**Kick-off: pallet shuttle for deep racking lanes**

Our customer supplies pallet racking to warehouse operators. It wants a battery-driven shuttle to sell with its lanes, so that trucks need not drive into them. The shuttle runs under a stored pallet, lifts it, carries it along the lane in either direction and sets it down. We deliver it with the lane's first bay. The customer's own fitters will look after it on site.

**Volume and cost:** 400 a year, at a production cost of no more than €14,000 each, first bay included.

**Load:** 1,500 kg on a 1,200 x 800 mm pallet to EN 13698-1, its long side across the lane.

**Lane, fixed by existing racks**
- Rail webs 1,060 mm apart, inner lips 930 mm apart and reaching 55 mm below the running face.
- Pallets lie 123 mm above the running face, which is 165 mm above the floor in a ground-level lane.
- Uprights stand 1,450 mm apart across the lane and 1,400 mm along it.

**Performance**
- Lift of 45 mm within 3 s, with at least 15 mm free under stored pallets when lowered and 20 mm over the rails when raised.
- A raised pallet stays up if power fails.
- At least 0.7 m/s loaded and 0.85 m/s empty.
- Stored pallets no more than 150 mm apart.
- 48 V on board, 8 hours' work on a charge. Batteries are changed by hand, no piece over 15 kg.
- Shuttle no heavier than 300 kg, since a forklift moves it from lane to lane.

**Surroundings and safety**
- Cold stores down to -25 °C.
- It must stop for a person ahead, in both directions, and see the body's full width from 0.25 m on. Each end needs a stop button.
- An overrun at loaded speed must end safely at the lane's end.
- Wheels and drive parts must be replaceable on site.

Processes and suppliers are open.

## Design

**Forty-five millimetres to share out**

The pallet lies 123 mm above the running face. I put the lowered load face at 102 mm, which leaves 21 mm to pass under stored pallets. The 45 mm lift then carries the load 24 mm clear of the rails.

The obvious layout is a fixed body with a lifting platform. But 100 mm wheels already fill the height up to the load face, so a platform could not pass over them. It would need its own guides and supports between them. I lift the whole body instead, on four arms that swing the wheels down. The price is lifting the shuttle too. I allow 260 kg for it, so the moving total is 1,760 kg, or 4.3 kN a wheel if the load is centred.

Each pair of arms sits on one cross tube, 60 mm outside and 36 mm inside. An arm is 88.9 mm long and swings 29.4°, from 19.7° above level to 9.7° below. At level a tube must resist 2 x 4.3 kN x 88.9 mm = 770 N m. A 90 mm lever on each tube takes that as a pull of 8.5 kN, or up to 8.7 kN where the link stands off square.

A ball-screw actuator between the two levers would be simple, but it would hold that 8.7 kN all the way down the lane, and a worn brake would drop the pallet. I use a crank with two nearly opposed pins and a link to each lever. Along the shuttle the pulls on the crank cancel, and both ends of its half turn are dead centres, so a raised pallet asks next to nothing of motor or brake. The throw is 22.5 mm. At mid-stroke the torque is 1,760 x 9.81 x 0.0225 = 390 N m, or somewhat over 400 with friction. A 3.2 N m servo through a 200:1 planetary gearbox at 88% gives 560 N m, and at 3,000 rpm it makes the half turn in 2 s.

The links must reach round each other's eyes, so they are hooked. In the rear link the pull runs 48 mm from the middle of a 20 x 32 mm throat: 8.7 kN x 48 mm / 3,413 mm³ plus 14 MPa direct is 136 MPa. The curve raises that to an estimated 180 MPa, so the links are S355 plate, which yields at 345 MPa, with the inner edge running smoothly into the throat. Their fatigue over repeated lifts must still be worked out.

**Driving wheels that move**

The rear wheels drive. A body-mounted sprocket chained straight to a wheel would fail. With the gearbox where it fits, 139.7 mm from the pivot, the distance to the wheel changes by 7 mm as the arm swings. So the drive shaft runs through the hollow rear cross tube, on the pivot axis. One chain reaches it from the gearbox and one runs along each rear arm, and no centre distance changes during a lift. All sprockets have 18 teeth, on 08B-1 chain.

The travel servo is the same size as the lift's, which suits the cost aim and the spares shelf. Through 16:1 it gives 3.2 x 16 x 0.88 = 45 N m, or 900 N at the wheels, with 2,200 N at peak. Accelerating 1,760 kg at 0.5 m/s² takes 880 N, and rolling at an assumed 2% another 345 N, so starts use the peak range and steady running stays within the rating. Top speed is 0.98 m/s, held to 0.8 m/s under load. Peak force needs a friction coefficient of 0.25 on the rear pair, which frost may not give.

Each wheel overhangs its arm. The moment beside the main bearing is 4.3 kN x 93 mm = 0.4 kN m, or 64 MPa on the full 40 mm axle and about 74 at the keyseat. Heat-treated 42CrMo4 bears about 500 MPa / 3 x 0.8 = 130 MPa there, with notch, size and surface counted. Two taper roller bearings back to back carry each axle, with shims chosen for each arm. The tyres are polyurethane on C45 hubs, whose rims are grooved and knurled to lock them.

The cross tubes turn in spherical plain bearings on PTFE. They follow weld tilt and the tube's bending, and need no grease that stiffens in the cold.

**A box that hangs between the rails**

The body hangs 105 mm below the running face, between the lips, where the drives, batteries and electrics find their height. It is 870 mm wide, 30 mm clear of each lip. Four side rollers, 1,050 mm over all, leave 5 mm a side to the webs and touch before the tyres do. The flat floor either side of the belly strip gives each fork about 300 mm.

Two pans, two end walls and two 8 mm S355 beams make the main box of the chassis. The pallet rests on two strips that lie on beams and side walls, under all three of its runners. At 400 a year press tools do not pay, so the shuttle's sheets are laser-cut, bent where needed, and the chassis is welded from them. Seats that must line up are tapped and reamed after welding. Arms and pivot blocks, 1,600 of each a year, do repay a pattern. They are sand-cast in ductile iron, drafted, and bored where bearings sit. The tubes, axles and pins are turned, and ground where they fit.

One 48 V battery would weigh about 24 kg, over the hand limit. Two 24 V packs of 12 kg lie in series, so neither can feed the other. They drop onto closed sockets and hold 48 V x 40 Ah = 1.9 kWh, an average of 240 W over 8 hours.

Power gear sits on one plate at the front and control gear on another at the rear, both on rubber mounts. Motor leads follow the right side bay and most signal leads the left. Both motors sit in the body, so no cable crosses a moving joint. Motors in the wheels would have needed cables along the arms and a second travel drive.

Each end has a stop button and a laser scanner set into the face. The scanner's protective field is 0.8 m long at full speed. At the lane's ends, pairs of cellular buffers meet the tyres. They take 1,000 J, against 1,760 x 0.8² / 2 = 563 J.

**Putting it together, and taking it apart**

The chassis is welded and coated first, then panels, buffers and lift drive go in. The axle sets are built on the bench with their bearings, the rear one with its arm chains too, lowered through open notches onto dowelled seats, and pinned to the links. Travel drive, wheels, rollers, plates and looms follow, then deck, strips and batteries. For service both strips, held by four screws each, and the deck come off. With its wheels off, its pivot blocks unscrewed, its link unpinned and, at the rear, the motor chain opened, an axle set then lifts out the way it came. The packs are under a lid with four thumb screws.

**Against the brief**

- Payload: drives and wheels are sized for 1,500 kg, centred. An off-centre pallet is to be worked out for its heaviest corner, then tested.
- Lane and first bay: met for one ground-level lane. The bay repeats the given rail sizes and upright spacing, and its uprights are 440 mm tall. In a deeper lane its welded inner stops must move to the far end.
- Lift: met, 45 mm in 2 s plus ramps.
- Free height: 21 mm under pallets and 24 mm over the rails, met for a pallet that stays straight. With a loaded pallet that sags it is to be tested: 6 and 4 mm are to spare, and the buyer must state the worst sag.
- Pallet stays up without power: met by the dead centre, with a brake behind it.
- Speed: met, 0.8 m/s loaded and 0.98 m/s empty.
- Pallet gap: met at 120 mm. The end faces stop 27 mm short of the next pallet, their rubber buffers 14 mm.
- 48 V and pack weight: met, 12 kg each. Eight hours' work isn't shown: a loaded run takes 345 N x 0.8 m/s = 276 W at the wheels, over the packs' 240 W average. The buyer's duty must settle their size, which is then to be tested, above all in the cold.
- Mass: met at an estimated 260 kg.
- -25 °C: to be tested, with chain oil, plastics and tyre grip the doubtful points. Batteries, drives and scanners still need their makers' cold ratings.
- Full-width view: met from 0.18 m on. The corners nearer than that are unseen, so every run starts slowly.
- Stopping for a person: to be tested. I estimate 0.35 m from loaded speed. Even with no delay it needs a friction coefficient of about 0.19 on the rear pair, so brake and field must be worked out for frost.
- Stop buttons: met, one at each end.
- Overrun: to be tested. The buffers take the energy at 0.8 m/s, but at top speed their 28 kN means 16 m/s², and the pallet will slide on the strips. At the 1.05 m/s safety trip it is 970 J, which leaves little. Larger, softer buffers must be chosen first.
- Replacement on site: to be tested with the fitters.
- Cost: not costed, so the €14,000 stays open until suppliers quote. Like servos, one crank for four wheels and sheet work without press tools serve it.

There are three more weak spots. The arm chains have no tensioner and are changed when worn, at a limit to be set before release. The shuttle cannot run on a floor, because its belly hangs below its wheels. Most of the long outer sheets need their edges brushed before bending.

design.py (build123d, millimetres) builds the pieces and their assembly, and ends with product, the parts list, where each made piece names the folder of its shop programs. Its other words: bodies: what moves as one, the first standing still; joins: how the copies of a body hold; joints: a tree, each at 0 in the pose drawn; loops: pins that close a linkage; couples: gears, screws, belts and cables; cables: drawn only; order: each copy with the way it comes from, and how far; show: about six seconds of the product at work; stands: false if it is held, hung or bolted down; mounted: what a wall, door or bench holds; carries: the load of its use; yearly: how many are made in a year; spec: the ratings, loads, sizes and flows of such a product; drives: what moves each axis; tools: tool points with their payload; unit: two parts of one bought reducer or screw. Part 1 of 4:

FILE: design.py
"""Two-way pallet shuttle for 1,500 kg. The whole body rises 45 mm on four wheel arms; the rear wheels drive it along the lane."""

from math import acos, asin, atan2, cos, degrees, hypot, radians, sin, sqrt, tan

from build123d import *


# x runs across the lane and y along it; heights count from the underside of the pans.
LEVEL = 60  # pans above the floor in a ground-level lane

# Body
HALF_W, HALF_L, BODY_H = 435, 490, 168
SHELL = 4  # pans and end walls; sheet is bent at one thickness
INNER_W, INNER_L, FLANGE_Z = HALF_W - SHELL, HALF_L - SHELL, BODY_H - SHELL
FLANGE_Y, FLOOR_EDGE = 445, 100
STRIP_Z, STRIP_T, RAMP_TOP, RAMP_FOOT = 200, 5, 375, 444  # under all three runners of a 1,200 x 800 pallet, EN 13698-1
STRIP_R, STRIP_LIP, LIP_HALF_L, LIP_LAND, FACING, FACING_R, FACING_HOLE = 8, 32, 340, 1, (140, 736, 2), 8, 16
BEAM_X, BEAM_T = 280, 8
BEAM_IN, BEAM_OUT = BEAM_X - BEAM_T / 2, BEAM_X + BEAM_T / 2
BULKHEAD_Y, BULKHEAD_T, BULKHEAD_LIP = 190, 5, 35
RIB_Y, RIB_W, RIB_T, STRIP_SCREW_X = 168, 24, 12, (310, 405)
DECK_T, DECK_HALF_L, DECK_SCREW_X, DECK_SCREW_Y = 2, 480, (-260, -90, 90, 260), 463
LID_SCREW_X, LID_SCREW_Y, HANDLE, HANDLE_X = 170, 213, 96, 160
MAIN_SWITCH = (40, -463)
WALL_SLOTS_Y, WALL_SLOT, WALL_SLOT_Z = (-383, -127, 37), (10, 40), 84
WALL_HOLES, WALL_SCREW = [(104, 70), (272, 70)], (-169, 62)
PAN_HOLE_ROW = [(203, -204 + 113 * k) for k in range(5)]
LEFT_PAN_HOLES = {  # diameter: places
    11: [(-386, -474), (-386, -426), (-409, -351), (-311, -474), (-311, -426), (-311, -402), (-270, -402), (-411, -193), (-353, -209),
         (-374, -160), (-353, -163), (-270, -254), (-270, -209), (-270, -163), (-415, 243), (-375, 207), (-163, -190), (-149, 388)],
    7: [(-239, -368), (-190, -368), (-163, -21), (-176, 22), (-165, 67), (-387, 270), (-290, 270), (-164, 238), (-415, 403), (-152, 445),
        (-290, 470), (-390, 470), *[(-x, y) for x, y in PAN_HOLE_ROW]]}
RIGHT_PAN_HOLES = {
    11: [(362, 200), (399, 232), (399, 387), (334, -200), (403, -191), (366, -161), (374, -132), (336, -121)],
    7: [(244, -211), (244, -96), (169, 22), (317, 157), (317, 241), (160, 470), *PAN_HOLE_ROW]}

# Belly
BELLY_HALF_W, BELLY_DEPTH, BELLY_T, BELLY_HALF_L = 125, 8, 1.5, 485
NUMBER_Y, NUMBER_WINDOW, NUMBER_T = -190, (158, 186), 1
BELLY_SLOTS, BELLY_SLOT, BELLY_HOLES = [(-10, 0), (29, 89)], (138, 7), [(-96, 328), (-81, 328)]
ANTENNA_Y, ANTENNA_D = 367, 55
HIDDEN_X = 112  # fixings that the belly covers
BELLY_SCREWS = [(s * HIDDEN_X, y) for y in (-440, -294, 294, 440) for s in (1, -1)]  # either side of the electrical plates

# End face, as (x, z); the far end is the same
PANEL_T, PANEL_TOP, PANEL_BEND, PANEL_LIP, SEAM = 3, 163, 4, 27, 1
FACE = HALF_L + PANEL_T
SEAM_LINE = [(146, PANEL_TOP), (176, 100), (188, 49)]
WING_EDGE = [(353, 64, 25), (381, PANEL_TOP)]
PANEL_LEFT_EDGE, PANEL_RIGHT_EDGE = [(-157, 31, 60)], [(163, 38, 8), (163, 17, 8), (136, 13, 10)]
PANEL_SCREWS = [(-143, 146), (0, 146), (143, 146), (-117, 10), (117, 10)]
DISPLAY_AT, DISPLAY_WINDOW, PANE = (-77, 119), (93, 56), (101, 62, 3)
DISPLAY_BOARD, DISPLAY_HOLES = (130, 62), [(x, z) for x in (-60, 60) for z in (-11, 15)]
DISPLAY_PLUG, BOARD_T, BOARD_R, BOARD_POST = (0, -25), 1.6, 2, 10
RECESS_AT, RECESS, RECESS_R = (72, 44), (160, 36), 5
CUP_DEPTH, CUP_WALL, CUP_RIM, CUP_DRAFT = 30, 2, 6, 1.5
# The scanner hangs head down with its bare hood in the recess. It sees 67 degrees to the far side and 60 to the near one: the body's whole width from 0.18 m on
SCANNER, HOOD, SCANNER_GAP, SCANNER_X, SCANNER_Z = (60, 60, 50), (56, 48, 36), 1, 85, 65  # the hood's root, tip and height; z is its root, 13 above the beam
SCANNER_Y = INNER_L - SCANNER_GAP - SCANNER[1] / 2
SCANNER_SCREWS, SCANNER_PLUGS, SCANNER_BRACKET = [(x, 25) for x in (20, -20)], [(x, 12) for x in (-18, 0, 18)], (56, 3)
BUTTONS, LAMP_AT, PANEL_HOLE = [(-155, 87), (-155, 55)], (-221, 84), 22.3  # IEC 60947-5-1
EYE_X, EYE_Z, EYE_WINDOW = 228, 141, (49, 24)
BUFFER_AT, BUFFER_L, BUFFER_ENDS, BUFFER_H, BUFFER_TILT = (160, 112), 167, (23, 13), 13, 1.7
CORE, CORE_FROM, CORE_HOLES = (135, 8, 6), 20, (30, 145)
BUFFER_SCREWS = [(BUFFER_AT[0] + a * cos(radians(BUFFER_TILT)), BUFFER_AT[1] + a * sin(radians(BUFFER_TILT))) for a in CORE_HOLES]
PALLET_EYE_X, SENSOR_Y, SENSOR_PITCH = 165, 460, 26
# The distance sensors look up and ahead under their windows' top edges, and meet a stored pallet 1 m before the end face or sooner
EYE_TILT, EYE_BODY, EYE_LENS, EYE_BRACKET, EYE_BEND_Y, EYE_SCREW_Y = 10, (46, 28, 34), 22, (40, 19, 30, 3), 462, 473

# Running gear
RUN_Z, PALLET_Z, RAIL_LIP_X, RAIL_LIP_Z, RAIL_WEB_X = 105, 228, 465, 50, 530
WHEEL_D, WHEEL_W, WHEEL_X, TREAD, CROWN = 100, 50, 468, 6, 6
RIM_GROOVE, RIM_GROOVES, RIM_KNURL = (5, 1.5), (8, 37), (15, 25)  # width and depth; they lock the tread on its hub
WHEEL_Z = RUN_Z + WHEEL_D / 2
PITCH, TEETH, CHAIN_ROLLER = 12.7, 18, 8.5  # ISO 606 08B-1
CHAIN_PIN_D, CHAIN_PIN_L = 4.45, 17  # ISO 606 08B-1; a connecting link's pins are 1.5 longer, and its clip faces inboard
PITCH_R = PITCH / 2 / sin(radians(180 / TEETH))
ARM, MOTOR_CHAIN = 7 * PITCH, 11 * PITCH
PIVOT_Y, PIVOT_Z, STROKE = 256, 125, 45
ARM_ANGLE = degrees(asin((WHEEL_Z - PIVOT_Z) / ARM))
SWING = ARM_ANGLE - degrees(asin((WHEEL_Z - STROKE - PIVOT_Z) / ARM))
WHEEL_Y = PIVOT_Y + ARM * cos(radians(ARM_ANGLE))
AXLE_SLOT_W, AXLE_SLOT_Y, AXLE_SLOT_Z, FILLER_Z = 56, 342, 112, 153  # the slot's lower and upper centres
DISC_D, DISC_T, DISC_X = 122, 2, HALF_W + 3  # leaves 10 of the slot open at most
# The pivots align themselves to the welded seats, and to the cross tubes as these bend 0.15 degrees under load.
GE55, SPHERE_D = (55, 85, 40, 32), 74  # ISO 12240-1: bore, outside, inner and outer ring's width
BLOCK_X, BLOCK_W, BLOCK_R, BLOCK_AXIS, BLOCK_SHOULDER = BEAM_OUT + 2, 35, 52, 55, 76
BLOCK_FOOT, BLOCK_BOLTS, BLOCK_DOWEL, SPOT_FACE, SEAT_T, SEAT_TONGUE = (150, 17), 63, 35, (20, 2.5), 20, 60
BLOCK_STOCK, BLOCK_DRAFT = 3.5, 1.5
SEAT_Z, BLOCK_MIDDLE = PIVOT_Z - BLOCK_AXIS, BLOCK_X + BLOCK_W / 2
PIVOT_X = BLOCK_X + BLOCK_W - GE55[3] / 2
TUBE_D, TUBE_BORE, ARM_BORE = 60, 36, 54
TUBE_SHOULDER, ARM_X = PIVOT_X - GE55[2] / 2, PIVOT_X + GE55[2] / 2  # the inner ring lies between the tube's shoulder and the arm
HUB_D, HUB_L, BOSS_D, BOSS_L, WEB_H, WEB_SPAN, WEB_FILLET = 80, 48, 84, 75, 36, (3, 45), 6
HUB_CORE, BOSS_CORE, BOSS_BORE, CAGE_ROOM = 47, 42, 49, (60, 5)
# Taper rollers back to back: 4.3 kN on a wheel is 10.6 kN on the main bearing (C 53 kN) and 6.3 on the inboard one (C 36 kN); L10 is 19,000 loaded hours.
T32008, T32006, SEAL_T = (40, 68, 19, 14.5), (30, 55, 17, 13), 0.3  # ISO 355: bore, outside, width, cup's width
# A spacer and a pack of shims lie between the cones. Each arm is gauged with its own cups and cones, and its pack is made up to suit: 0.7 to 1.8 in steps of 0.05
END_PLAY, SPACER_D, SPACER_L, SPACER_NOSE, SPACER_FLOOR = 0.05, 46, 37.5, (37, 6), 10
B6005 = 25, 47, 12, 32, 6.35  # bore, outside, width, inner ring, ball
WAVE_SPRING = 39, 46.5, 2  # bore, outside and fitted height; 3.8 free, it presses with 90 to 170 N at 0.6 more or less
SPROCKET_L, SHAFT_SPROCKET_L, MOTOR_SPROCKET_L, SPROCKET_HUB, TOOTH_W, ROW_PITCH, ROW_END = 30, 36, 44, 56, 7.2, 23.8, 22
WHEEL_SEAT, WASHER_D, WASHER_T = 40, 40, 6
SPROCKET_X = ARM_X + BOSS_L
COLLAR_X, TEETH_X = SPROCKET_X + SPROCKET_L, SPROCKET_X + ROW_END  # the axle's collar, and the outer face of the arm chains' teeth
TUBE_END, CHAIN_X = TEETH_X - SHAFT_SPROCKET_L, TEETH_X - TOOTH_W / 2
# At rated load the axle bends with 74 MPa at its keyseat, a little over half of what it bears there for good.
AXLE_D, AXLE_END_D, DISC_SEAT_D, COLLAR_D, AXLE_FILLET, SHAFT_D = T32008[0], T32006[0], 35, 46, 1, 28
KEY, AXLE_KEY, TUBE_KEY = (8, 7, 4), (12, 8, 5), (16, 10, 6)  # DIN 6885 for shafts of 22 to 30, 38 to 44 and 50 to 58: width, height, depth in the shaft
ARM_KEY_L, WHEEL_KEY_L, MOTOR_KEY_L, SHORT_KEY_L = 45, 32, 40, 28  # the travel drive's keys bear 92 MPa at most at its peak, the axles' 57
CLIP_20 = 19, 1.2, 1.3, 25  # DIN 471: groove, thickness, groove width, outside
END_THREAD, END_DRILL = 20, 25  # M8 in each shaft end
# The rollers stand close behind the wheels and 7 proud of the tyres, with 5 a side for the rack's gauge: they end a skew at 1.1 degrees, with the tyres 4.5 off the webs.
ROLLER_X, ROLLER_Y, ROLLER_Z, ROLLER_D, ROLLER_W = 500, 260, 125, 50, 20
ROLLER_LUG_T, ROLLER_LUG_ROOT, ROLLER_LUG_TIP = 15, (-75, 12), 17  # its root leans away from the wheel

# Travel drive
MOTOR_Y, MOTOR_Z = PIVOT_Y - MOTOR_CHAIN * cos(radians(ARM_ANGLE)), PIVOT_Z - MOTOR_CHAIN * sin(radians(ARM_ANGLE))
GEARBOX_X, GEARBOX_PILOT, GEARBOX_PCD, GEARBOX_NECK, GEARBOX_MID = 372, 60, 100, 65, 42
MOTOR_BRACKET_T, MOTOR_SEAT, MOTOR_SEAT_X, MOTOR_SCREW_Y = 6, (40, 130, 15), 406, (-20, 70)
MOTOR_SEAT_Y = sum(MOTOR_SCREW_Y) / 2
SERVO, SERVO_PILOT, SERVO_PCD, MOTOR_L, BRAKE_L, ENCODER_L = 80, 70, 90, 125, 35, 25
SOCKET_RISE, SOCKET_PITCH = 49, 18
TRAVEL_RATIO, LIFT_RATIO = 16, 200

# Lift
CRANK_Z, THROW, LEVER, LINK = 84, 22.5, 90, 260
LINK_X, LINK_T, LEVER_T, LINK_PLAY, PIN_D, EYE_D, LINK_BUSH_D = -210, 20, 12, 1, 20, 40, 23
FORK, LEVER_KEY = LINK_T + 2 * LINK_PLAY, (8, 8, 4, 14)  # thickness, height, depth in the tube, height between the levers
# A keeper on the inboard lever holds each pin by a slot, whatever the welded fork's width: at 45 to 48 the pin stands 6 to 3 out of the other lever
KEEPER, KEEPER_AT, KEEPER_PITCH, KEEPER_PLAY, PIN_SPARE = (18, 42, 5), 16, 24, 0.3, 5
HOOK_W, HOOK_GAP, CRANK_WASHER_T = 32, 3, 2
CRANK_D, CRANK_T, OUTPUT_D, REGISTER, CRANK_PCD, DOWEL_R = 100, 28, 90, 3, 72, 18
CRANK_FLAT, CRANK_FLAT_DEPTH, CRANK_SINK = 45, 20, 9
CRANK_FACE = LINK_X + LINK_T / 2 + LINK_PLAY
PLATE_X, PLATE_T, REDUCER, REDUCER_PILOT, REDUCER_BOLTS, REDUCER_L = -153, 15, 140, 110, 54, 160
OUTPUT_FACE = PLATE_X - CRANK_FACE - CRANK_T + REGISTER
SWITCH_X, LUG_Y, LUG_T, TIE_Z = -186, 66, 6, (112, 153)
BAY_X, BAY_L = (PLATE_X - PLATE_T + BEAM_IN) / 2, BEAM_IN - PLATE_X + PLATE_T
# Lowered, crank pin and link lie in one line with the crank's axis.
_span, _reach = hypot(PIVOT_Y, PIVOT_Z - CRANK_Z), LINK + THROW
LINK_ANGLE = degrees(atan2(PIVOT_Z - CRANK_Z, PIVOT_Y) - acos((_span**2 + _reach**2 - LEVER**2) / (2 * _span * _reach)))
LEVER_Y, LEVER_Z = _reach * cos(radians(LINK_ANGLE)), CRANK_Z + _reach * sin(radians(LINK_ANGLE))
THROW_Y, THROW_DROP = THROW * cos(radians(LINK_ANGLE)), THROW * sin(radians(LINK_ANGLE))
LEVER_ANGLE = ARM_ANGLE + degrees(atan2(PIVOT_Z - LEVER_Z, LEVER_Y - PIVOT_Y))  # from the arm
CRANK_PINS = [(-THROW_Y, THROW_DROP), (THROW_Y, THROW_DROP)]
CRANK_SCREWS = [(CRANK_PCD / 2 * cos(radians(a)), CRANK_PCD / 2 * sin(radians(a))) for a in (45, 90, 135, 225, 270, 315)]

# Batteries and electrics
PACK, PACK_Y, PACK_CHAMFER, TRAY_T, TRAY_H, TRAY_TAB, TRAY_FLARE = (398, 112, 157), 130, 5, 2, 30, 60, (12, 20)  # the flare's length and angle
PAD, PAD_R, PAD_X, PAD_Y = (90, 44, 10), 5, 145, 160
SOCKET, SOCKET_X, SOCKET_PITCH_L, POLE_PITCH, POLE_Z, SLEEVE_Z, SIGNAL_Z = (64, 30, 26), 20, 52, 20, 11, (5, 20), 18  # heights over the tray
TUNNEL, TUNNEL_X, RETURN_X, LEAD_HOLE, LEAD_AT = (104, 22), 4, -36, (92, 24), (-2, 21)  # the packs' leads, under the packs and through the bulkhead
MOUNTS = [(s * HIDDEN_X, y) for y in (-395, -316) for s in (1, -1)]
MOUNT_H, GEAR_PLATE, GEAR_Y, CONTROL_POST = 15, (514, 132, 6), -370, 12
GEAR_Z = SHELL + MOUNT_H + GEAR_PLATE[2]
LOOM_Y, LOOM_Z, LOOM_HOLE, MID_LOOM_Z, MID_LOOM_HOLE = 416, 120, (56, 44), 30, (76, 28)
DUCT, DUCT_X, DUCT_Y, CLIP_X, CLIP_Y = (100, 40, 170), 356, 275, -178, 180
# Motor, encoder, brake, CAN in and out, safe torque off, 48 V and its return, 24 V for the logic, encoder out
DRIVE_PLUGS = [(10, -42), (10, -28), (10, -15), (10, 0), (10, 14), (-10, -7), (-10, 26), (-10, 41), (-10, -22), (-10, -40)]
# Units on the two plates: place, case, and plugs on the top as (x, y)
UNITS = {
    "distributor": ((-190, -398), (104, 44, 18), [(x, y) for y in (-10, 10) for x in (-40, -20, 0, 20, 40)]),
    "travel drive": ((225, GEAR_Y), (44, 100, 58), DRIVE_PLUGS),
    "lift drive": ((160, GEAR_Y), (44, 100, 58), DRIVE_PLUGS),
    "precharge": ((85, -340), (44, 30, 26), [(-13, -7), (-13, 7), (13, 7), (13, -7)]),
    "contactor": ((15, GEAR_Y), (46, 70, 52), [(-12, -22), (12, 16), (0, -2)]),
    "fuse block": ((-42, GEAR_Y), (36, 84, 30), [(0, 24), (-8, -30), (9, 2)]),
    "negative bar": ((-86, GEAR_Y), (22, 84, 24), [(0, 24), (0, 6), (0, -14)]),
    "radio": ((143, GEAR_Y), (34, 70, 24), [(0, -20), (0, 22)]),
    "safety relay": ((184, GEAR_Y), (40, 100, 62), [(0, y) for y in range(-40, 41, 16)] + [(-13, y) for y in range(-32, 17, 16)] + [(13, y) for y in (-16, 0, 32)]),
    "converter": ((230, GEAR_Y), (46, 100, 32), [(0, 38), (-10, -10), (10, -26), (12, 2)]),
}
PLUG_H, EAR, EAR_T = 10, 7, 3
POWER_UNITS = ["distributor", "travel drive", "lift drive", "contactor", "precharge", "fuse block", "negative bar"]
CONTROL_UNITS = ["distributor", "radio", "safety relay", "converter"]
CONTROL_AT, CONTROL_BOARD = (-30, GEAR_Y), (140, 116)
CONTROL_HOLES = [(x, y) for x in (-65, 0, 65) for y in (-53, 53)]
CONTROL_PLUGS = {"rear sensors": (-32, -48), "front sensors": (32, -48), "rear display": (-48, 48), "front display": (-18, 48),
                 "relay": (16, 48), "radio": (34, 48), "CAN": (51, 48), "supply": (62, 26)}

# The rack's lane
LANE_MOUTH, LANE_L, BAY, RAIL_T, RAIL_OUT, RAIL_RETURN, STAND_T = -565, 2150, 1400, 4, 620, 495, 6
RAIL_SLOPE = 20, 28  # centres a shuttle that is lowered 25 aside; below it the web stands upright for the guide rollers
RAIL_HOLE, RAIL_HOLE_AT = 54, (770, 158)  # set under the slope's bend
LIP_SLOT, LIP_SLOT_AT = (8, 14), (14, 74)  # set clear of the lip's bends
# Marks for the rail sensors, in the lip for a lowered shuttle and in the web for a lifted one: it slows at the middle one, and counts from the last to its place
MARK, MARKS_Y, MARKS_Z = (12, 18), (-562, 0, 562), (WALL_SLOT_Z - 5, WALL_SLOT_Z + STROKE + 2)
# A pair of buffers takes 1,000 J. The loaded shuttle brings 563 at its 0.8 m/s, 880 at the drive's top speed, and 970 at the 1.05 m/s where the safety relay trips
LANE_BUFFER, LANE_BUFFER_X, LANE_BUFFER_STUD = (60, 100), WHEEL_X + WHEEL_W / 2, 10
STOP_T, STOP_IN, STOP_TOP = 12, 8, 190  # a stop stands so far inside each end of a rail; a buffer's 14 kN at top speed bend it with 295 MPa at most
UPRIGHT_X, UPRIGHT, UPRIGHT_T, UPRIGHT_GROOVE, RACK_GAUGE, RACK_PITCH, RACK_SLOT, RACK_SLANT = 725, (100, 60, 440), 3, (18, 7), 25, 50, (11, 36), 10
MOUTH_Z, MOUTH_FLANGE, MOUTH_BEND, MOUTH_HOLES = (45, 330), (502, 666, 40), 8, [(515, 83), (590, 83)]
GUIDE_X, GUIDE_NOTCH, GUIDE_HOLES = (467, 650), (522, 488), [(548, 106), (625, 106)]
FIN_FOOT, FIN_ANGLE, FIN_L, FIN_DEPTH, FIN_FLAP, FIN_FLARE = 610, 55, 100, 105, (18, 52), 45
CROSS_BEAM = (40, 30, 2, 2 * UPRIGHT_X - UPRIGHT[0])
RACK_HOLES = [65 + k * RACK_PITCH for k in range(6)]
OVERHANG = WHEEL_Y + WHEEL_D / 2 + LANE_BUFFER[1] + STOP_T + STOP_IN
TRAVEL = (LANE_MOUTH + OVERHANG, LANE_MOUTH + LANE_L - OVERHANG)
# The body is longer than its pallet. Pallets are set down 120 apart, so that it rises 27 short of the next one, however far that sags
PALLET_DEPTH, PALLET_CLEAR = 800, 27
NEXT_PLACE = FACE + PALLET_CLEAR + PALLET_DEPTH / 2

CLEAR = {3: 3.4, 4: 4.5, 5: 5.5, 6: 6.6, 8: 9, 10: 11, 12: 13.5}  # ISO 273; covers that span welded pieces take the next size up
CORE_DRILL = {8: 6.8}
LEAD_IN = 0.5
EDGE_BREAK, SCREW_HOLE = 0.3, 8  # on the outer sheets that are too long for the tumbler; screw holes, under that size, stay as cut
SUNK_HEAD = 2.24  # ISO 10642, in diameters
POST_D = {3: 4.2, 5: 7.1}  # clinch standoffs
FORMING_GRADE = "S355MC, EN 10149-2"  # the S355 of the rails and load strips, made for tight cold bends


# Sketches and features that many pieces share

def outline(points):
    """A closed outline; a third number rounds that corner."""
    with BuildSketch() as sketch:
        with BuildLine():
            Polyline([p[:2] for p in points], close=True)
        make_face()
        for p in points:
            if len(p) > 2:
                fillet(sketch.vertices().sort_by_distance((*p[:2], 0))[0], p[2])
    return sketch.sketch


def folded(line, thickness, radius):
    """The section of a bent sheet that lies to the left of the line."""
    points = [Vector(*p) for p in line]
    lefts = [Vector(0, 0, 1).cross((b - a).normalized()) for a, b in zip(points, points[1:])]
    near, far = [], []
    for point, a, b in zip(points, lefts[:1] + lefts, lefts + lefts[-1:]):
        other, turn = point + (a + b) * (thickness / (1 + a.dot(b))), a.cross(b).Z
        radii = [(), ()] if abs(turn) < 1e-6 else [(radius + thickness,), (radius,)][::1 if turn > 0 else -1]
        near.append((point.X, point.Y, *radii[0]))
        far.append((other.X, other.Y, *radii[1]))
    return outline(near + far[::-1])


def window(size, radius, at=((0, 0),)):
    with BuildSketch() as sketch:
        with Locations(*at):
            RectangleRounded(size[0], size[1], radius)
    return sketch.sketch


def slots(size, at=((0, 0),)):
    with BuildSketch() as sketch:
        with Locations(*at):
            SlotOverall(max(size), min(size), rotation=0 if size[0] > size[1] else 90)
    return sketch.sketch


def circles(d, at=((0, 0),)):
    with BuildSketch() as sketch:
        with Locations(*at):
            Circle(d / 2)
    return sketch.sketch


def raised(sketch, low, high, plane=Plane.XY, mode=Mode.ADD):
    extrude(plane.offset(low) * sketch, high - low, dir=plane.z_dir, mode=mode)


def cut(sketch, low, high, plane=Plane.XY):
    raised(sketch, low, high, plane, Mode.SUBTRACT)


def turned(profile, mode=Mode.ADD, at=Location()):
    """A profile of (radius, z), revolved."""
    frame = Plane(at)
    revolve(Plane(frame.origin, frame.x_dir, -frame.y_dir) * outline(profile), Axis(frame.origin, frame.z_dir), mode=mode)


def countersunk(d, at, face, depth, plane=Plane.XY):
    """Holes for ISO 10642 screws, sunk into the face at that height on the plane."""
    head, hole = SUNK_HEAD * d / 2, CLEAR[d] / 2
    for spot in at:
        turned([(0, 0), (head, 0), (hole, hole - head), (hole, -depth), (0, -depth)], Mode.SUBTRACT, plane.location * Pos(*spot, face))


def lead_in(d, at, face):
    """Chamfers the mouths of bores in the top face."""
    for spot in at:
        turned([(0, 0), (d / 2 + LEAD_IN, 0), (d / 2 - LEAD_IN, -2 * LEAD_IN), (0, -2 * LEAD_IN)], Mode.SUBTRACT, Pos(*spot, face))


def edges_broken(sheet, smallest_hole=SCREW_HOLE):
    """A sheet with a chamfer along the cut edges of both its faces, which are followed through their bends."""
    with BuildPart() as part:
        add(sheet)
        beside = {}
        for face in part.faces():
            for edge in face.edges():
                beside.setdefault(edge, []).append(face)
        skin, rim = list(part.faces().sort_by(SortBy.AREA)[-2:]), []
        for face in skin:
            for edge, other in [(e, f) for e in face.edges() for f in beside[e] if f not in skin]:
                flush = other.normal_at(edge @ 0.5).dot(face.normal_at(edge @ 0.5))
                if flush > 0.999:
                    skin.append(other)
                elif flush < 0.5 and not (edge.is_closed and 2 * edge.radius < smallest_hole - 0.1):
                    rim.append(edge)
        chamfer(rim, EDGE_BREAK)
    return part.part


def end_thread(z, way):
    """The M8 in a shaft's end at z; way points into the shaft."""
    steps = [(0, 0), (4, 0), (4, END_THREAD), (CORE_DRILL[8] / 2, END_THREAD), (CORE_DRILL[8] / 2, END_DRILL), (0, END_DRILL)]
    turned([(r, z + way * depth) for r, depth in steps], Mode.SUBTRACT)


def keyseat(d, middle, length, key=KEY):
    cut(slots((key[0], length), [(0, middle)]), d / 2 - key[2], d / 2 + 1, Plane.YZ)


def keyway_reach(d, key=KEY):
    return d / 2 + key[1] - key[2] + 0.3


def keyway(d, low, high, key=KEY):
    cut(outline([(0, -key[0] / 2), (keyway_reach(d, key), -key[0] / 2), (keyway_reach(d, key), key[0] / 2), (0, key[0] / 2)]), low, high)


def ring(bore, outside, length, edge=0.5, mouth=0.5):
    """The profile of a sleeve with broken edges."""
    a, b = bore / 2, outside / 2
    return [(a + mouth, 0), (b - edge, 0), (b, edge), (b, length - edge), (b - edge, length), (a + mouth, length), (a, length - mouth), (a, mouth)]


def square(pitch):
    return [(x * pitch / 2, y * pitch / 2) for x, y in ((1, 1), (-1, 1), (-1, -1), (1, -1))]


def both(x, y):
    return [(x, y), (-x, y)]


def grown(size, by):
    return size[0] + by, size[1] + by


def shifted(points, by):
    return [(x + by[0], y + by[1]) for x, y in points]


def ears(unit):
    """Where a unit's two screws stand, from its middle."""
    length, width, _ = UNITS[unit][1]
    return both(length / 2 + EAR, 0) if unit in ("distributor", "precharge") else [(0, width / 2 + EAR), (0, -width / 2 - EAR)]


SERVO_SCREWS, GEARBOX_SCREWS = (square(pcd / sqrt(2)) for pcd in (SERVO_PCD, GEARBOX_PCD))
REDUCER_SCREWS = square(2 * REDUCER_BOLTS)
DRIVER_HOLES = shifted(REDUCER_SCREWS, (0, CRANK_Z))  # a long bit reaches the lift gearbox's screws from the right side
SENSOR_SCREWS = both(SENSOR_PITCH / 2, 0)
FLANGE_SENSORS = both(PALLET_EYE_X, -SENSOR_Y) + both(EYE_X, -EYE_SCREW_Y) + [(SCANNER_X, -EYE_SCREW_Y)]
STRIP_SCREWS = [(x, y) for x in STRIP_SCREW_X for y in (RIB_Y, -RIB_Y)]
DECK_SCREWS = [(x, y) for y in (-DECK_SCREW_Y, DECK_SCREW_Y) for x in DECK_SCREW_X]
LID_SCREWS = shifted(both(LID_SCREW_X, -LID_SCREW_Y) + both(LID_SCREW_X, LID_SCREW_Y), (BAY_X, 0))
HANDLE_SCREWS = [(BAY_X + x, y) for x in (HANDLE_X, -HANDLE_X) for y in (HANDLE / 2, -HANDLE / 2)]
KEEPER_SCREWS = [(KEEPER_AT, y) for y in (KEEPER_PITCH / 2, -KEEPER_PITCH / 2)]
LEVER_SCREWS = [(LEVER - x, y) for x, y in KEEPER_SCREWS]
SOCKET_SCREWS, SOCKET_POLES = both(SOCKET_PITCH_L / 2, 0), both(POLE_PITCH / 2, 0)


# Chassis weldment

def side_outline(bottom, notch=()):
    """Side walls and beams rise toward the middle, to carry the load strips."""
    half = [(INNER_L, bottom), (INNER_L, FLANGE_Z - SHELL), (INNER_L - SHELL, FLANGE_Z), (RAMP_FOOT, FLANGE_Z), (RAMP_FOOT, BODY_H), *notch]
    return outline(half + [(-p[0], *p[1:]) for p in reversed(half)])


def pan(side, holes):
    line = [(side * FLOOR_EDGE, 0), (side * HALF_W, 0), (side * HALF_W, STRIP_Z)][::side]
    wall = sorted((side * INNER_W, side * HALF_W))
    with BuildPart() as part:
        raised(folded(line, SHELL, SHELL), -INNER_L, INNER_L, Plane.XZ)
        raised(side_outline(0, [(RAMP_TOP, STRIP_Z, STRIP_R + 1)]), -HALF_W, HALF_W, Plane.YZ, Mode.INTERSECT)
        cut(slots((AXLE_SLOT_W, 2 * (STRIP_Z - AXLE_SLOT_Z) + 2 * AXLE_SLOT_W), both(AXLE_SLOT_Y, STRIP_Z + AXLE_SLOT_W / 2)), *wall, Plane.YZ)
        cut(slots(WALL_SLOT, [(y, WALL_SLOT_Z) for y in WALL_SLOTS_Y]), *wall, Plane.YZ)
        cut(circles(7, WALL_HOLES), *wall, Plane.YZ)
        cut(circles(6, [WALL_SCREW]), *wall, Plane.YZ)  # M6
        for d, places in holes.items():
            cut(circles(d, places), 0, SHELL)
        cut(circles(CLEAR[6], BELLY_SCREWS), 0, SHELL)
        cut(circles(4, MOUNTS + [(x, -y) for x, y in MOUNTS]), 0, SHELL)  # M4
        if side < 0:
            for y in WALL_SLOTS_Y[1:]:
                countersunk(4, shifted(SENSOR_SCREWS, (-y, WALL_SLOT_Z)), HALF_W, SHELL, LEFT_SIDE)
        else:
            cut(circles(11, DRIVER_HOLES), *wall, Plane.YZ)
    return part.part


LEFT_SIDE = Plane(origin=(0, 0, 0), x_dir=(0, -1, 0), z_dir=(-1, 0, 0))


def make_left_pan():
    return edges_broken(pan(-1, LEFT_PAN_HOLES), min(LEFT_PAN_HOLES))


def make_right_pan():
    return edges_broken(pan(1, RIGHT_PAN_HOLES), min(RIGHT_PAN_HOLES))


def end_wall_sheet():
    wall = INNER_L, HALF_L, Plane.XZ
    with BuildPart() as part:
        raised(folded([(-FLANGE_Y, BODY_H), (-HALF_L, BODY_H), (-HALF_L, 0)], SHELL, SHELL), -HALF_W, HALF_W, Plane.YZ)
        fillet(part.edges().filter_by(Axis.Y).group_by(Axis.Z)[0], 2 * SHELL)
        cut(window(grown(PANE, 2), 3, [DISPLAY_AT]), *wall)
        cut(window(grown(RECESS, 2 * CUP_RIM + 2), RECESS_R + CUP_RIM + 1, [RECESS_AT]), *wall)
        cut(window((EYE_WINDOW[0] + 2, EYE_WINDOW[1]), 2, both(EYE_X, EYE_Z - 2)), *wall)
        cut(slots((32, BUTTONS[0][1] - BUTTONS[1][1] + 32), [(BUTTONS[0][0], (BUTTONS[0][1] + BUTTONS[1][1]) / 2)]), *wall)
        cut(circles(PANEL_HOLE, [LAMP_AT]), *wall)
        cut(circles(4, PANEL_SCREWS), *wall)  # M4
        cut(circles(CLEAR[4], [p for screw in BUFFER_SCREWS for p in both(*screw)]), *wall)
        cut(circles(POST_D[3], shifted(DISPLAY_HOLES, DISPLAY_AT)), *wall)
        cut(circles(4, DECK_SCREWS), FLANGE_Z, BODY_H)  # M4
        cut(circles(PANEL_HOLE, [MAIN_SWITCH]), FLANGE_Z, BODY_H)  # at the rear the deck covers it
        cut(circles(9, both(PALLET_EYE_X, -SENSOR_Y)), FLANGE_Z, BODY_H)
        for sensor in FLANGE_SENSORS:
            countersunk(4, shifted(SENSOR_SCREWS, sensor), BODY_H, SHELL)
    return part.part


def make_end_wall():
    return edges_broken(end_wall_sheet())


def beam_sheet():
    with BuildPart() as part:
        raised(side_outline(SHELL, [(RAMP_TOP, STRIP_Z, STRIP_R + 1)]), -BEAM_T / 2, BEAM_T / 2, Plane.YZ)
        cut(slots((TUBE_D + 6, 2 * (STRIP_Z - PIVOT_Z) + TUBE_D + 6), both(PIVOT_Y, STRIP_Z)), -BEAM_T, BEAM_T, Plane.YZ)
        cut(window((SEAT_TONGUE + 3, SEAT_T + 0.4), 1, both(PIVOT_Y, SEAT_Z - SEAT_T / 2)), -BEAM_T, BEAM_T, Plane.YZ)
        cut(circles(14, DRIVER_HOLES), -BEAM_T, BEAM_T, Plane.YZ)
        cut(window(LOOM_HOLE, 10, both(LOOM_Y, LOOM_Z)), -BEAM_T, BEAM_T, Plane.YZ)
        cut(window(MID_LOOM_HOLE, 10, [(0, MID_LOOM_Z)]), -BEAM_T, BEAM_T, Plane.YZ)
    return part.part


def make_beam():
    return edges_broken(beam_sheet())


def make_bulkhead():
    outer, half, shoulder = BULKHEAD_Y + BULKHEAD_LIP, BAY_L / 2, BAY_L / 2 - 20
    with BuildPart() as part:
        raised(folded([(outer, BODY_H), (BULKHEAD_Y, BODY_H), (BULKHEAD_Y, SHELL)], BULKHEAD_T, BULKHEAD_T), -half, half, Plane.YZ)
        for s in (1, -1):
            corner = [(s * shoulder, BODY_H), (s * shoulder, BODY_H - 15, 3), (s * half, BODY_H - 15), (s * half, BODY_H)]
            cut(outline(corner), -outer, -BULKHEAD_Y, Plane.XZ)
        cut(window(LEAD_HOLE, 10, [(BAY_X - LEAD_AT[0], LEAD_AT[1])]), -outer, -BULKHEAD_Y, Plane.XZ)
        cut(circles(5, shifted(LID_SCREWS, (-BAY_X, 0))), BODY_H - BULKHEAD_T, BODY_H)  # M5
    return part.part


def make_gearbox_plate():
    low, high = SHELL - CRANK_Z, FLANGE_Z - CRANK_Z
    with BuildPart() as part:
        raised(outline([(-BULKHEAD_Y, low), (BULKHEAD_Y, low), (BULKHEAD_Y, high - 11), (BULKHEAD_Y - 11, high), (11 - BULKHEAD_Y, high), (-BULKHEAD_Y, high - 11)]), 0, PLATE_T)
        cut(circles(REDUCER_PILOT), 0, PLATE_T)
        cut(circles(10, REDUCER_SCREWS), 0, PLATE_T)  # M10
    return part.part


def make_gearbox_tie():  # bridges the links and carries their downward pull to the left beam
    (low, high), face = TIE_Z, PLATE_X - PLATE_T
    with BuildPart() as part:
        raised(outline([(-BEAM_IN, low), (face, low), (face, high), (-BEAM_IN, high)]), 0, BEAM_T)
    return part.part


SEAT_SCREWS, SEAT_DOWEL = [(BLOCK_MIDDLE, y) for y in (BLOCK_BOLTS, -BLOCK_BOLTS)], [(BLOCK_MIDDLE, BLOCK_DOWEL)]


def make_pivot_seat():  # its tongue lies in the beam
    half = [(BEAM_IN, SEAT_TONGUE / 2), (BEAM_OUT, SEAT_TONGUE / 2), (BEAM_OUT, BLOCK_FOOT[0] / 2 + 2), (BLOCK_X + BLOCK_W + 2, BLOCK_FOOT[0] / 2 + 2, 3)]
    with BuildPart() as part:
        raised(outline([(p[0], -p[1], *p[2:]) for p in half] + half[::-1]), 0, SEAT_T)
        cut(circles(12, SEAT_SCREWS), 0, SEAT_T)  # M12
        cut(circles(8, SEAT_DOWEL), 0, SEAT_T)
        lead_in(8, SEAT_DOWEL, SEAT_T)
    return part.part


def make_motor_seat():
    with BuildPart() as part:
        raised(window(MOTOR_SEAT, 3), 0, MOTOR_SEAT[2])
        cut(circles(10, [(0, y - MOTOR_SEAT_Y) for y in MOTOR_SCREW_Y]), 0, MOTOR_SEAT[2])  # M10
    return part.part


def make_rib():
    with BuildPart() as part:
        raised(outline([(BEAM_OUT, -RIB_W / 2), (INNER_W, -RIB_W / 2), (INNER_W, RIB_W / 2), (BEAM_OUT, RIB_W / 2)]), 0, RIB_T)
        cut(circles(6, [(x, 0) for x in STRIP_SCREW_X]), 0, RIB_T)  # M6
    return part.part


def make_switch_lug():
    foot = PLATE_X - PLATE_T - SWITCH_X
    with BuildPart() as part:
        raised(outline([(foot, -14), (foot, 14), (-12, 14, 6), (-12, -14, 6)]), 0, LUG_T)
        cut(circles(12.5), 0, LUG_T)
    return part.part


def make_roller_lug():
    (inner, outer), tip = ROLLER_LUG_ROOT, ROLLER_LUG_TIP
    with BuildPart() as part:
        raised(outline([(HALF_W, inner), (ROLLER_X + tip, -tip, 12), (ROLLER_X + tip, tip, 12), (HALF_W, outer)]), -ROLLER_LUG_T / 2, ROLLER_LUG_T / 2)
        cut(circles(10, [(ROLLER_X, 0)]), -ROLLER_LUG_T, ROLLER_LUG_T)  # M10
    return part.part


def make_battery_tray():
    half_l, half_w = PACK[0] / 2 + 1 + TRAY_T, PACK[1] / 2 + 1 + TRAY_T
    flat = half_l - 2 * TRAY_T
    with BuildPart() as part:
        sides = [(-half_w, TRAY_H), (-half_w, 0), (half_w, 0), (half_w, TRAY_H)]
        Box(2 * flat, 2 * half_w - 4 * TRAY_T, TRAY_T, align=(Align.CENTER, Align.CENTER, Align.MIN))
        for start in (-flat, flat - TRAY_TAB):  # the tabs guide a pack before its contacts meet
            raised(folded(sides, TRAY_T, TRAY_T), start, start + TRAY_TAB, Plane.YZ)
        end = [(half_l, 0), (half_l, TRAY_H), (half_l + TRAY_FLARE[0] * sin(radians(TRAY_FLARE[1])), TRAY_H + TRAY_FLARE[0] * cos(radians(TRAY_FLARE[1])))]
        raised(folded([(-x, z) for x, z in reversed(end)] + end, TRAY_T, TRAY_T), -40, 40, Plane.XZ)
        cut(circles(CLEAR[4], shifted(SOCKET_SCREWS, (SOCKET_X - BAY_X, 0))), 0, TRAY_T)
    return part.part


# Top

def load_strip_sheet():
    top, lip = STRIP_Z + STRIP_T, BEAM_IN - STRIP_T - STRIP_R
    with BuildPart() as part:
        line = [(-RAMP_FOOT, BODY_H), (-RAMP_TOP, STRIP_Z), (RAMP_TOP, STRIP_Z), (RAMP_FOOT, BODY_H)]
        raised(folded(line, STRIP_T, STRIP_R), BEAM_IN + LIP_LAND, HALF_W, Plane.YZ)
        raised(folded([(BEAM_OUT, top), (lip, top), (lip, top - STRIP_LIP)], STRIP_T, STRIP_R), -LIP_HALF_L, LIP_HALF_L, Plane.XZ)
        countersunk(6, STRIP_SCREWS, top, STRIP_T)
    return part.part


def make_load_strip():
    return edges_broken(load_strip_sheet())


def make_slot_filler():  # hangs from the load strip and shuts the side wall above the axle
    half = AXLE_SLOT_W / 2 - 1
    with BuildPart() as part:
        raised(outline([(-half, BODY_H), (half, BODY_H), (half, STRIP_Z), (-half, STRIP_Z)]), 0, SHELL)
        cut(circles(AXLE_SLOT_W, [(0, FILLER_Z)]), 0, SHELL)
    return part.part


def make_facing():
    with BuildPart() as part:
        raised(window(FACING, FACING_R, [(sum(STRIP_SCREW_X) / 2, 0)]), 0, FACING[2])
        cut(circles(FACING_HOLE, STRIP_SCREWS), 0, FACING[2])
    return part.part


def deck_sheet():  # unscrewed, it slides out to the rear under the strips' lips
    with BuildPart() as part:
        raised(window((2 * BEAM_IN - 2, 2 * DECK_HALF_L), 4), 0, DECK_T)
        cut(window((PACK[0] + 4, 2 * BULKHEAD_Y), 4, [(BAY_X, 0)]), 0, DECK_T)
        cut(circles(CLEAR[5], DECK_SCREWS), 0, DECK_T)
        cut(circles(CLEAR[6], LID_SCREWS), 0, DECK_T)
        cut(slots((34, 34 + 2 * (DECK_HALF_L + MAIN_SWITCH[1])), [(MAIN_SWITCH[0], -DECK_HALF_L)]), 0, DECK_T)
        cut(circles(12, both(PALLET_EYE_X, SENSOR_Y) + both(PALLET_EYE_X, -SENSOR_Y)), 0, DECK_T)
    return part.part


def make_deck():
    return edges_broken(deck_sheet())


def battery_lid_sheet():
    with BuildPart() as part:
        raised(window((PACK[0] + 16, 2 * LID_SCREW_Y + 24), 8, [(BAY_X, 0)]), 0, DECK_T)
        cut(circles(CLEAR[6], LID_SCREWS), 0, DECK_T)
        cut(circles(CLEAR[5], HANDLE_SCREWS), 0, DECK_T)
    return part.part


def make_battery_lid():
    return edges_broken(battery_lid_sheet())


def make_battery_pad():
    with BuildPart() as part:
        raised(window(PAD, PAD_R), 0, PAD[2])
    return part.part


# Belly and end faces

def belly_sheet():
    skin = -BELLY_DEPTH, BELLY_T - BELLY_DEPTH
    with BuildPart() as part:
        line = [(-BELLY_HALF_W, 0), (-BELLY_HALF_W, -BELLY_DEPTH), (BELLY_HALF_W, -BELLY_DEPTH), (BELLY_HALF_W, 0)]
        raised(folded(line, BELLY_T, BELLY_T), -BELLY_HALF_L, BELLY_HALF_L, Plane.XZ)
        cut(window(NUMBER_WINDOW, 2, [(0, NUMBER_Y)]), *skin)
        cut(slots(BELLY_SLOT, BELLY_SLOTS), *skin)
        cut(circles(5, BELLY_HOLES), *skin)
        cut(circles(30.5, [(0, ANTENNA_Y)]), *skin)
        cut(circles(POST_D[5], BELLY_SCREWS), *skin)
    return part.part


def make_belly():
    return edges_broken(belly_sheet())


def make_number_plate():
    with BuildPart() as part:
        raised(window(grown(NUMBER_WINDOW, 24), 4), 0, NUMBER_T)
    return part.part


def centre_panel_sheet():
    bottom, face = -BELLY_DEPTH - PANEL_T, (HALF_L, FACE, Plane.XZ)
    edge = [(-x, z) for x, z in SEAM_LINE] + PANEL_LEFT_EDGE + [(-BELLY_HALF_W, 0), (-BELLY_HALF_W, bottom), (BELLY_HALF_W, bottom), (BELLY_HALF_W, 0)]
    with BuildPart() as part:
        line = [(-FACE, PANEL_TOP), (-FACE, bottom), (PANEL_LIP - FACE, bottom)]
        raised(folded(line, PANEL_T, PANEL_BEND), -SEAM_LINE[-1][0], SEAM_LINE[-1][0], Plane.YZ)
        raised(outline(edge + PANEL_RIGHT_EDGE[::-1] + SEAM_LINE[::-1]), FACE - PANEL_LIP, FACE, Plane.XZ, Mode.INTERSECT)
        cut(window(DISPLAY_WINDOW, 2, [DISPLAY_AT]), *face)
        cut(window(RECESS, RECESS_R, [RECESS_AT]), *face)
        cut(circles(PANEL_HOLE, BUTTONS), *face)
        cut(circles(CLEAR[5], PANEL_SCREWS), *face)
    return part.part


def make_centre_panel():
    return edges_broken(centre_panel_sheet())


def wing(side):
    with BuildPart() as part:
        edge = shifted(SEAM_LINE, (SEAM, 0)) + WING_EDGE
        raised(outline([(side * p[0], *p[1:]) for p in edge]), 0, PANEL_T)
        cut(window(EYE_WINDOW, 2, [(side * EYE_X, EYE_Z)]), 0, PANEL_T)
        cut(circles(CLEAR[4], [(side * x, z) for x, z in BUFFER_SCREWS]), 0, PANEL_T)
        if side < 0:
            cut(circles(PANEL_HOLE, [LAMP_AT]), 0, PANEL_T)
    return part.part


def make_left_wing():
    return wing(-1)


def make_right_wing():
    return wing(1)


def make_pane():
    with BuildPart() as part:
        raised(window(PANE, 2), 0, PANE[2])
    return part.part


HANGER_SCREWS, SCANNER_BACK = shifted(SENSOR_SCREWS, (0, SCANNER_Y - EYE_SCREW_Y)), Plane.XZ.offset(-SCANNER[1] / 2)
HANGER_TOP, HANGER_HOLE = FLANGE_Z - SCANNER_Z, (DECK_SCREW_X[2] - SCANNER_X, SCANNER_Y - DECK_SCREW_Y)


def make_scanner_bracket():  # hangs from the end wall's flange and holds the scanner by its back
    (width, t), behind = SCANNER_BRACKET, SCANNER[1] / 2 + SCANNER_BRACKET[1]
    with BuildPart() as part:
        raised(folded([(behind, 12), (behind, HANGER_TOP), (SHELL - SCANNER[1] / 2, HANGER_TOP)], t, t), -width / 2, width / 2, Plane.YZ)
        cut(circles(4, HANGER_SCREWS), HANGER_TOP - t, HANGER_TOP)  # M4
        cut(circles(8, [HANGER_HOLE]), HANGER_TOP - t, HANGER_TOP)  # under a deck screw's tip
        cut(circles(CLEAR[4], SCANNER_SCREWS), -t, 0, SCANNER_BACK)
    return part.part


EYE_MOUNT = Pos(0, 0, -EYE_BRACKET[3]) * Rot(-EYE_TILT, 0, 0) * Pos(0, EYE_BRACKET[2] - 12)  # under the bracket's tongue, between its screws


def make_sensor_bracket():
    width, foot, tongue, t = EYE_BRACKET
    with BuildPart() as part:
        raised(folded([(-foot, -t), (0, -t), (tongue * cos(radians(EYE_TILT)), -t - tongue * sin(radians(EYE_TILT)))], t, t), -width / 2, width / 2, Plane.YZ)
        cut(circles(4, shifted(SENSOR_SCREWS, (0, EYE_BEND_Y - EYE_SCREW_Y))), -t, 0)  # M4
        cut(circles(CLEAR[4], SENSOR_SCREWS), 0, t, Plane(EYE_MOUNT))
    return part.part


def cup_hollow():
    with BuildPart() as part:
        extrude(window(RECESS, RECESS_R), CUP_DEPTH, taper=CUP_DRAFT)
        fillet(part.edges().group_by(Axis.Z)[-1], CUP_WALL / 2)
    return part.part


def hood(gap=0):
    root, tip, height = HOOD
    return [(0, 0), (root / 2 + gap, 0), (tip / 2 + gap, -height - gap), (0, -height - gap)]


def cup_notch():  # the scanner's hood fills it
    with BuildPart() as part:
        turned(hood(SCANNER_GAP), at=Pos(SCANNER_X - RECESS_AT[0], RECESS_AT[1] - SCANNER_Z, HALF_L - SCANNER_Y) * Rot(90, 0, 0))
    return part.part


def make_recess_cup():
    with BuildPart() as part:
        extrude(window(grown(RECESS, 2 * CUP_WALL), RECESS_R + CUP_WALL), CUP_DEPTH + CUP_WALL, taper=CUP_DRAFT)
        fillet(part.edges().group_by(Axis.Z)[-1], 1.5 * CUP_WALL)
        raised(window(grown(RECESS, 2 * CUP_RIM), RECESS_R + CUP_RIM), 0, CUP_WALL)
        fillet(part.faces().filter_by(Plane.XY).sort_by(Axis.Z)[1].inner_wires()[0].edges(), CUP_WALL / 2)
        add(cup_hollow(), mode=Mode.SUBTRACT)
        add(cup_notch(), mode=Mode.SUBTRACT)
    return part.part


def buffer_body():
    wide, narrow = BUFFER_ENDS[0] / 2, BUFFER_ENDS[1] / 2
    with BuildPart() as part:
        extrude(outline([(0, -wide), (BUFFER_L, -narrow), (BUFFER_L, narrow), (0, wide)]), BUFFER_H, taper=2)
        fillet(part.edges().group_by(Axis.Z)[1:][0] + part.edges().group_by(Axis.Z)[-1], 1.5)
    return part.part

def core_bar():
    with BuildPart() as part:
        with Locations((CORE_FROM, 0, 0)):
            Box(*CORE, align=(Align.MIN, Align.CENTER, Align.MIN))
    return part.part


def make_buffer():
    with BuildPart() as part:
        add(buffer_body())
        add(core_bar(), mode=Mode.SUBTRACT)
    return part.part


def make_buffer_core():
    with BuildPart() as part:
        add(core_bar())
        cut(circles(4, [(x, 0) for x in CORE_HOLES]), 0, CORE[2])  # M4
    return part.part


# Axle sets. Round pieces have z along their axis, pointing outboard, and their keys toward +x.

RUNNING, SLIP = 0.05, 0.03  # play of a pin and of a keyed hub
TIGHT, SNUG, PRESSED = 0.02, 0.01, 0.06  # interference of a bearing's housing (N7), of its shaft (k5), and of a pressed pin, bush or arm
JOURNAL_R, ARM_SEAT_R, PILOT_R, ARM_END = (GE55[0] + SNUG) / 2, (ARM_BORE + PRESSED) / 2, ARM_BORE / 2 - 0.1, ARM_X + HUB_L
TUBE_PROFILE = [(PILOT_R - 1, TUBE_END), (PILOT_R, TUBE_END - 1), (PILOT_R, ARM_END + 1), (ARM_SEAT_R, ARM_END), (ARM_SEAT_R, ARM_X),
                (JOURNAL_R, ARM_X - 1), (JOURNAL_R, TUBE_SHOULDER), (TUBE_D / 2, TUBE_SHOULDER)]
# The right bearing is pressed against its shoulder and locates the drive shaft. The left one slides in an H7 seat, on a wave spring that draws the shaft to that shoulder.
FIXED_SEAT, FLOATING_SEAT = ([(d / 2 + 0.5, TUBE_END), (d / 2, TUBE_END - 0.5), (d / 2, TUBE_END - depth), (TUBE_BORE / 2, TUBE_END - depth)]
                             for d, depth in ((B6005[1] - TIGHT, B6005[2]), (B6005[1] + SLIP, B6005[2] + WAVE_SPRING[2])))
ARM_KEY_X, LEVER_KEY_L = ARM_X + HUB_L / 2, FORK + 2 * LEVER_T


def make_cross_tube():  # the arms are pressed on, and hold 1,000 N m without their keys
    with BuildPart() as part:
        turned(FIXED_SEAT[::-1] + TUBE_PROFILE + [(r, -z) for r, z in TUBE_PROFILE[::-1] + FLOATING_SEAT])
        for s in (1, -1):
            keyseat(ARM_BORE, s * ARM_KEY_X, ARM_KEY_L, TUBE_KEY)
        keyseat(TUBE_D, LINK_X, LEVER_KEY_L + LEVER_KEY[0], LEVER_KEY[:3])
    return part.part


def make_lever_key():  # clocks the two levers to the arms, and spaces them, for welding
    thickness, height, _, head = LEVER_KEY
    half = [(LEVER_KEY_L / 2, 0), (LEVER_KEY_L / 2, height), (FORK / 2, height), (FORK / 2, head)]
    with BuildPart() as part:
        raised(outline(half + [(-x, y) for x, y in reversed(half)]), 0, thickness)
    return part.part


def make_lever():
    lean = asin((HUB_D - EYE_D) / 2 / LEVER)
    flank = [(x + d / 2 * sin(lean), d / 2 * cos(lean)) for x, d in ((0, HUB_D), (LEVER, EYE_D))]
    with BuildPart() as part:
        with BuildSketch():
            add(outline([(x, -y) for x, y in flank] + flank[::-1]))
            add(circles(HUB_D))
            add(circles(EYE_D, [(LEVER, 0)]))
            add(circles(TUBE_D + 0.4), mode=Mode.SUBTRACT)
            add(circles(PIN_D, [(LEVER, 0)]), mode=Mode.SUBTRACT)
            Rectangle(keyway_reach(TUBE_D, LEVER_KEY[:3]), LEVER_KEY[0] + 0.2, -LEVER_ANGLE, (Align.MIN, Align.CENTER), Mode.SUBTRACT)
        extrude(amount=LEVER_T)
        lead_in(PIN_D, [(LEVER, 0)], LEVER_T)
        cut(circles(6, LEVER_SCREWS), 0, LEVER_T)  # M6
    return part.part


def block_blank():
    """The casting's outside, parted at z = 0; stock stands on its foot and its outboard face."""
    foot, ear = -BLOCK_AXIS - BLOCK_STOCK, BLOCK_FOOT[1] + SPOT_FACE[1] - BLOCK_AXIS
    half = [(BLOCK_FOOT[0] / 2, foot, 3), (BLOCK_FOOT[0] / 2, ear, 3), (BLOCK_R, ear, 3), (BLOCK_R, 0)]
    with BuildPart() as part:
        with BuildSketch():
            add(outline(half + [(-p[0], *p[1:]) for p in reversed(half)]))
            Circle(BLOCK_R)
        extrude(amount=BLOCK_W + BLOCK_STOCK, taper=BLOCK_DRAFT)
    return part.part


BLOCK_BORE, BLOCK_FLOOR, DOWEL_DEPTH = GE55[1] - TIGHT, BLOCK_W - GE55[3], 10


def make_pivot_block():
    foot = Plane(origin=(0, -BLOCK_AXIS, BLOCK_W / 2), x_dir=(1, 0, 0), z_dir=(0, 1, 0))
    a, b = BLOCK_SHOULDER / 2, BLOCK_BORE / 2
    with BuildPart() as part:
        add(block_blank())
        split(bisect_by=Plane.XZ.offset(BLOCK_AXIS), keep=Keep.BOTTOM)
        split(bisect_by=Plane.XY.offset(BLOCK_W), keep=Keep.BOTTOM)
        turned([(0, 0), (a, 0), (a, BLOCK_FLOOR), (b, BLOCK_FLOOR), (b, BLOCK_W - 1), (b + 1, BLOCK_W), (0, BLOCK_W)], Mode.SUBTRACT)
        cut(circles(CLEAR[12], both(BLOCK_BOLTS, 0)), 0, BLOCK_FOOT[1], foot)
        cut(circles(SPOT_FACE[0], both(BLOCK_BOLTS, 0)), BLOCK_FOOT[1], BLOCK_AXIS, foot)
        cut(circles(8, [(BLOCK_DOWEL, 0)]), 0, DOWEL_DEPTH + 1, foot)
    return part.part


def arm_blank():
    """The casting's outside, parted at y = 0."""
    low, high, half = *WEB_SPAN, WEB_H / 2
    with BuildSketch() as plan:
        add(circles(HUB_D))
        add(circles(BOSS_D, [(ARM, 0)]))
        Rectangle(ARM, WEB_H, align=(Align.MIN, Align.CENTER))
        fillet(plan.vertices().filter_by(lambda v: abs(abs(v.Y) - half) < 0.01), WEB_FILLET)
    with BuildPart() as part:
        draft = [(0, low), (HUB_D, low + 2), (HUB_D, high - 2), (0, high), (-HUB_D, high - 2), (-HUB_D, low + 2)]
        raised(outline(draft), -HUB_D, ARM + BOSS_D, Plane.YZ)
        raised(circles(HUB_D), 0, HUB_L)
        raised(circles(BOSS_D, [(ARM, 0)]), 0, BOSS_L)
        fillet(part.edges().filter_by(GeomType.ELLIPSE), 2.5)
        raised(plan.sketch, 0, BOSS_L, mode=Mode.INTERSECT)
    return part.part


INBOARD_FLOOR, SEAT_FLOOR = SEAL_T + T32006[2], BOSS_L - SEAL_T - T32008[2]  # the two cups' shoulders
ARM_BORES = ARM_BORE, T32006[1] - TIGHT, T32008[1] - TIGHT


def make_wheel_arm():
    a, b, c = (d / 2 for d in ARM_BORES)
    cage, room = CAGE_ROOM[0] / 2, SEAT_FLOOR - CAGE_ROOM[1]
    boss = [(b + 1, 0), (b, 1), (b, INBOARD_FLOOR), (BOSS_BORE / 2, INBOARD_FLOOR), (BOSS_BORE / 2, room), (cage, room), (cage, SEAT_FLOOR),
            (c, SEAT_FLOOR), (c, BOSS_L - 1), (c + 1, BOSS_L)]
    with BuildPart() as part:
        add(arm_blank())
        turned([(0, 0), (a + 1, 0), (a, 1), (a, HUB_L), (0, HUB_L)], Mode.SUBTRACT)
        turned([(0, 0), *boss, (0, BOSS_L)], Mode.SUBTRACT, Pos(ARM, 0))
        keyway(ARM_BORE, 0, HUB_L, TUBE_KEY)
    return part.part


# The shafts end 1 inside their hubs, so that the end washers clamp. The inboard one draws both cones, shims, spacer and sprocket against the axle's collar.
CONE_X = ARM_X + INBOARD_FLOOR - END_PLAY
SPACER_X = ARM_X + SEAT_FLOOR - SPACER_L
AXLE_IN, AXLE_OUT, AXLE_STEP, SHAFT_END = ARM_X + 1, WHEEL_X + WHEEL_SEAT - 1, SPACER_X + SPACER_FLOOR + 2, TEETH_X - 1
END_SEAT_R, MAIN_SEAT_R, SHAFT_SEAT_R = ((size[0] + SNUG) / 2 for size in (T32006, T32008, B6005))
RELIEF_R, MAIN_SEAT_X, SHAFT_STEP = AXLE_D / 2 - 0.5, ARM_X + SEAT_FLOOR - 3, TUBE_END - B6005[2]
WHEEL_SEAT_R, DISC_SEAT_R = (AXLE_END_D - SLIP) / 2, (DISC_SEAT_D - SLIP) / 2
AXLE_INBOARD = [(END_SEAT_R - 1, AXLE_IN), (END_SEAT_R, AXLE_IN + 1), (END_SEAT_R, AXLE_STEP, 1), (RELIEF_R - 0.5, AXLE_STEP), (RELIEF_R, AXLE_STEP + 0.5),
                (RELIEF_R, MAIN_SEAT_X - 2), (MAIN_SEAT_R, MAIN_SEAT_X), (MAIN_SEAT_R, COLLAR_X, AXLE_FILLET), (COLLAR_D / 2 - 0.3, COLLAR_X), (COLLAR_D / 2, COLLAR_X + 0.3)]
AXLE_OUTBOARD = [(WHEEL_SEAT_R - 1, AXLE_OUT), (WHEEL_SEAT_R, AXLE_OUT - 1), (WHEEL_SEAT_R, WHEEL_X - 1, 1), (DISC_SEAT_R - 0.5, WHEEL_X - 1), (DISC_SEAT_R, WHEEL_X - 1.5),
                 (DISC_SEAT_R, DISC_X, 0.5), (COLLAR_D / 2 - 0.5, DISC_X), (COLLAR_D / 2, DISC_X - 0.5)]
SHAFT_PROFILE = [(SHAFT_SEAT_R - 1, SHAFT_END), (SHAFT_SEAT_R, SHAFT_END - 1), (SHAFT_SEAT_R, SHAFT_STEP), (SHAFT_D / 2, SHAFT_STEP)]
SPROCKET_KEY_X, WHEEL_KEY_X, LONG_KEY_X = SPROCKET_X + SHORT_KEY_L / 2 + 0.5, WHEEL_X + WHEEL_SEAT / 2, TUBE_END + WHEEL_KEY_L / 2 + 1


def make_wheel_axle():
    with BuildPart() as part:
        turned([(0, AXLE_IN), *AXLE_INBOARD, *AXLE_OUTBOARD[::-1], (0, AXLE_OUT)])
        end_thread(AXLE_IN, 1)
        end_thread(AXLE_OUT, -1)
        keyseat(AXLE_D, SPROCKET_KEY_X, SHORT_KEY_L, AXLE_KEY)
        keyseat(AXLE_END_D, WHEEL_KEY_X, WHEEL_KEY_L)
    return part.part
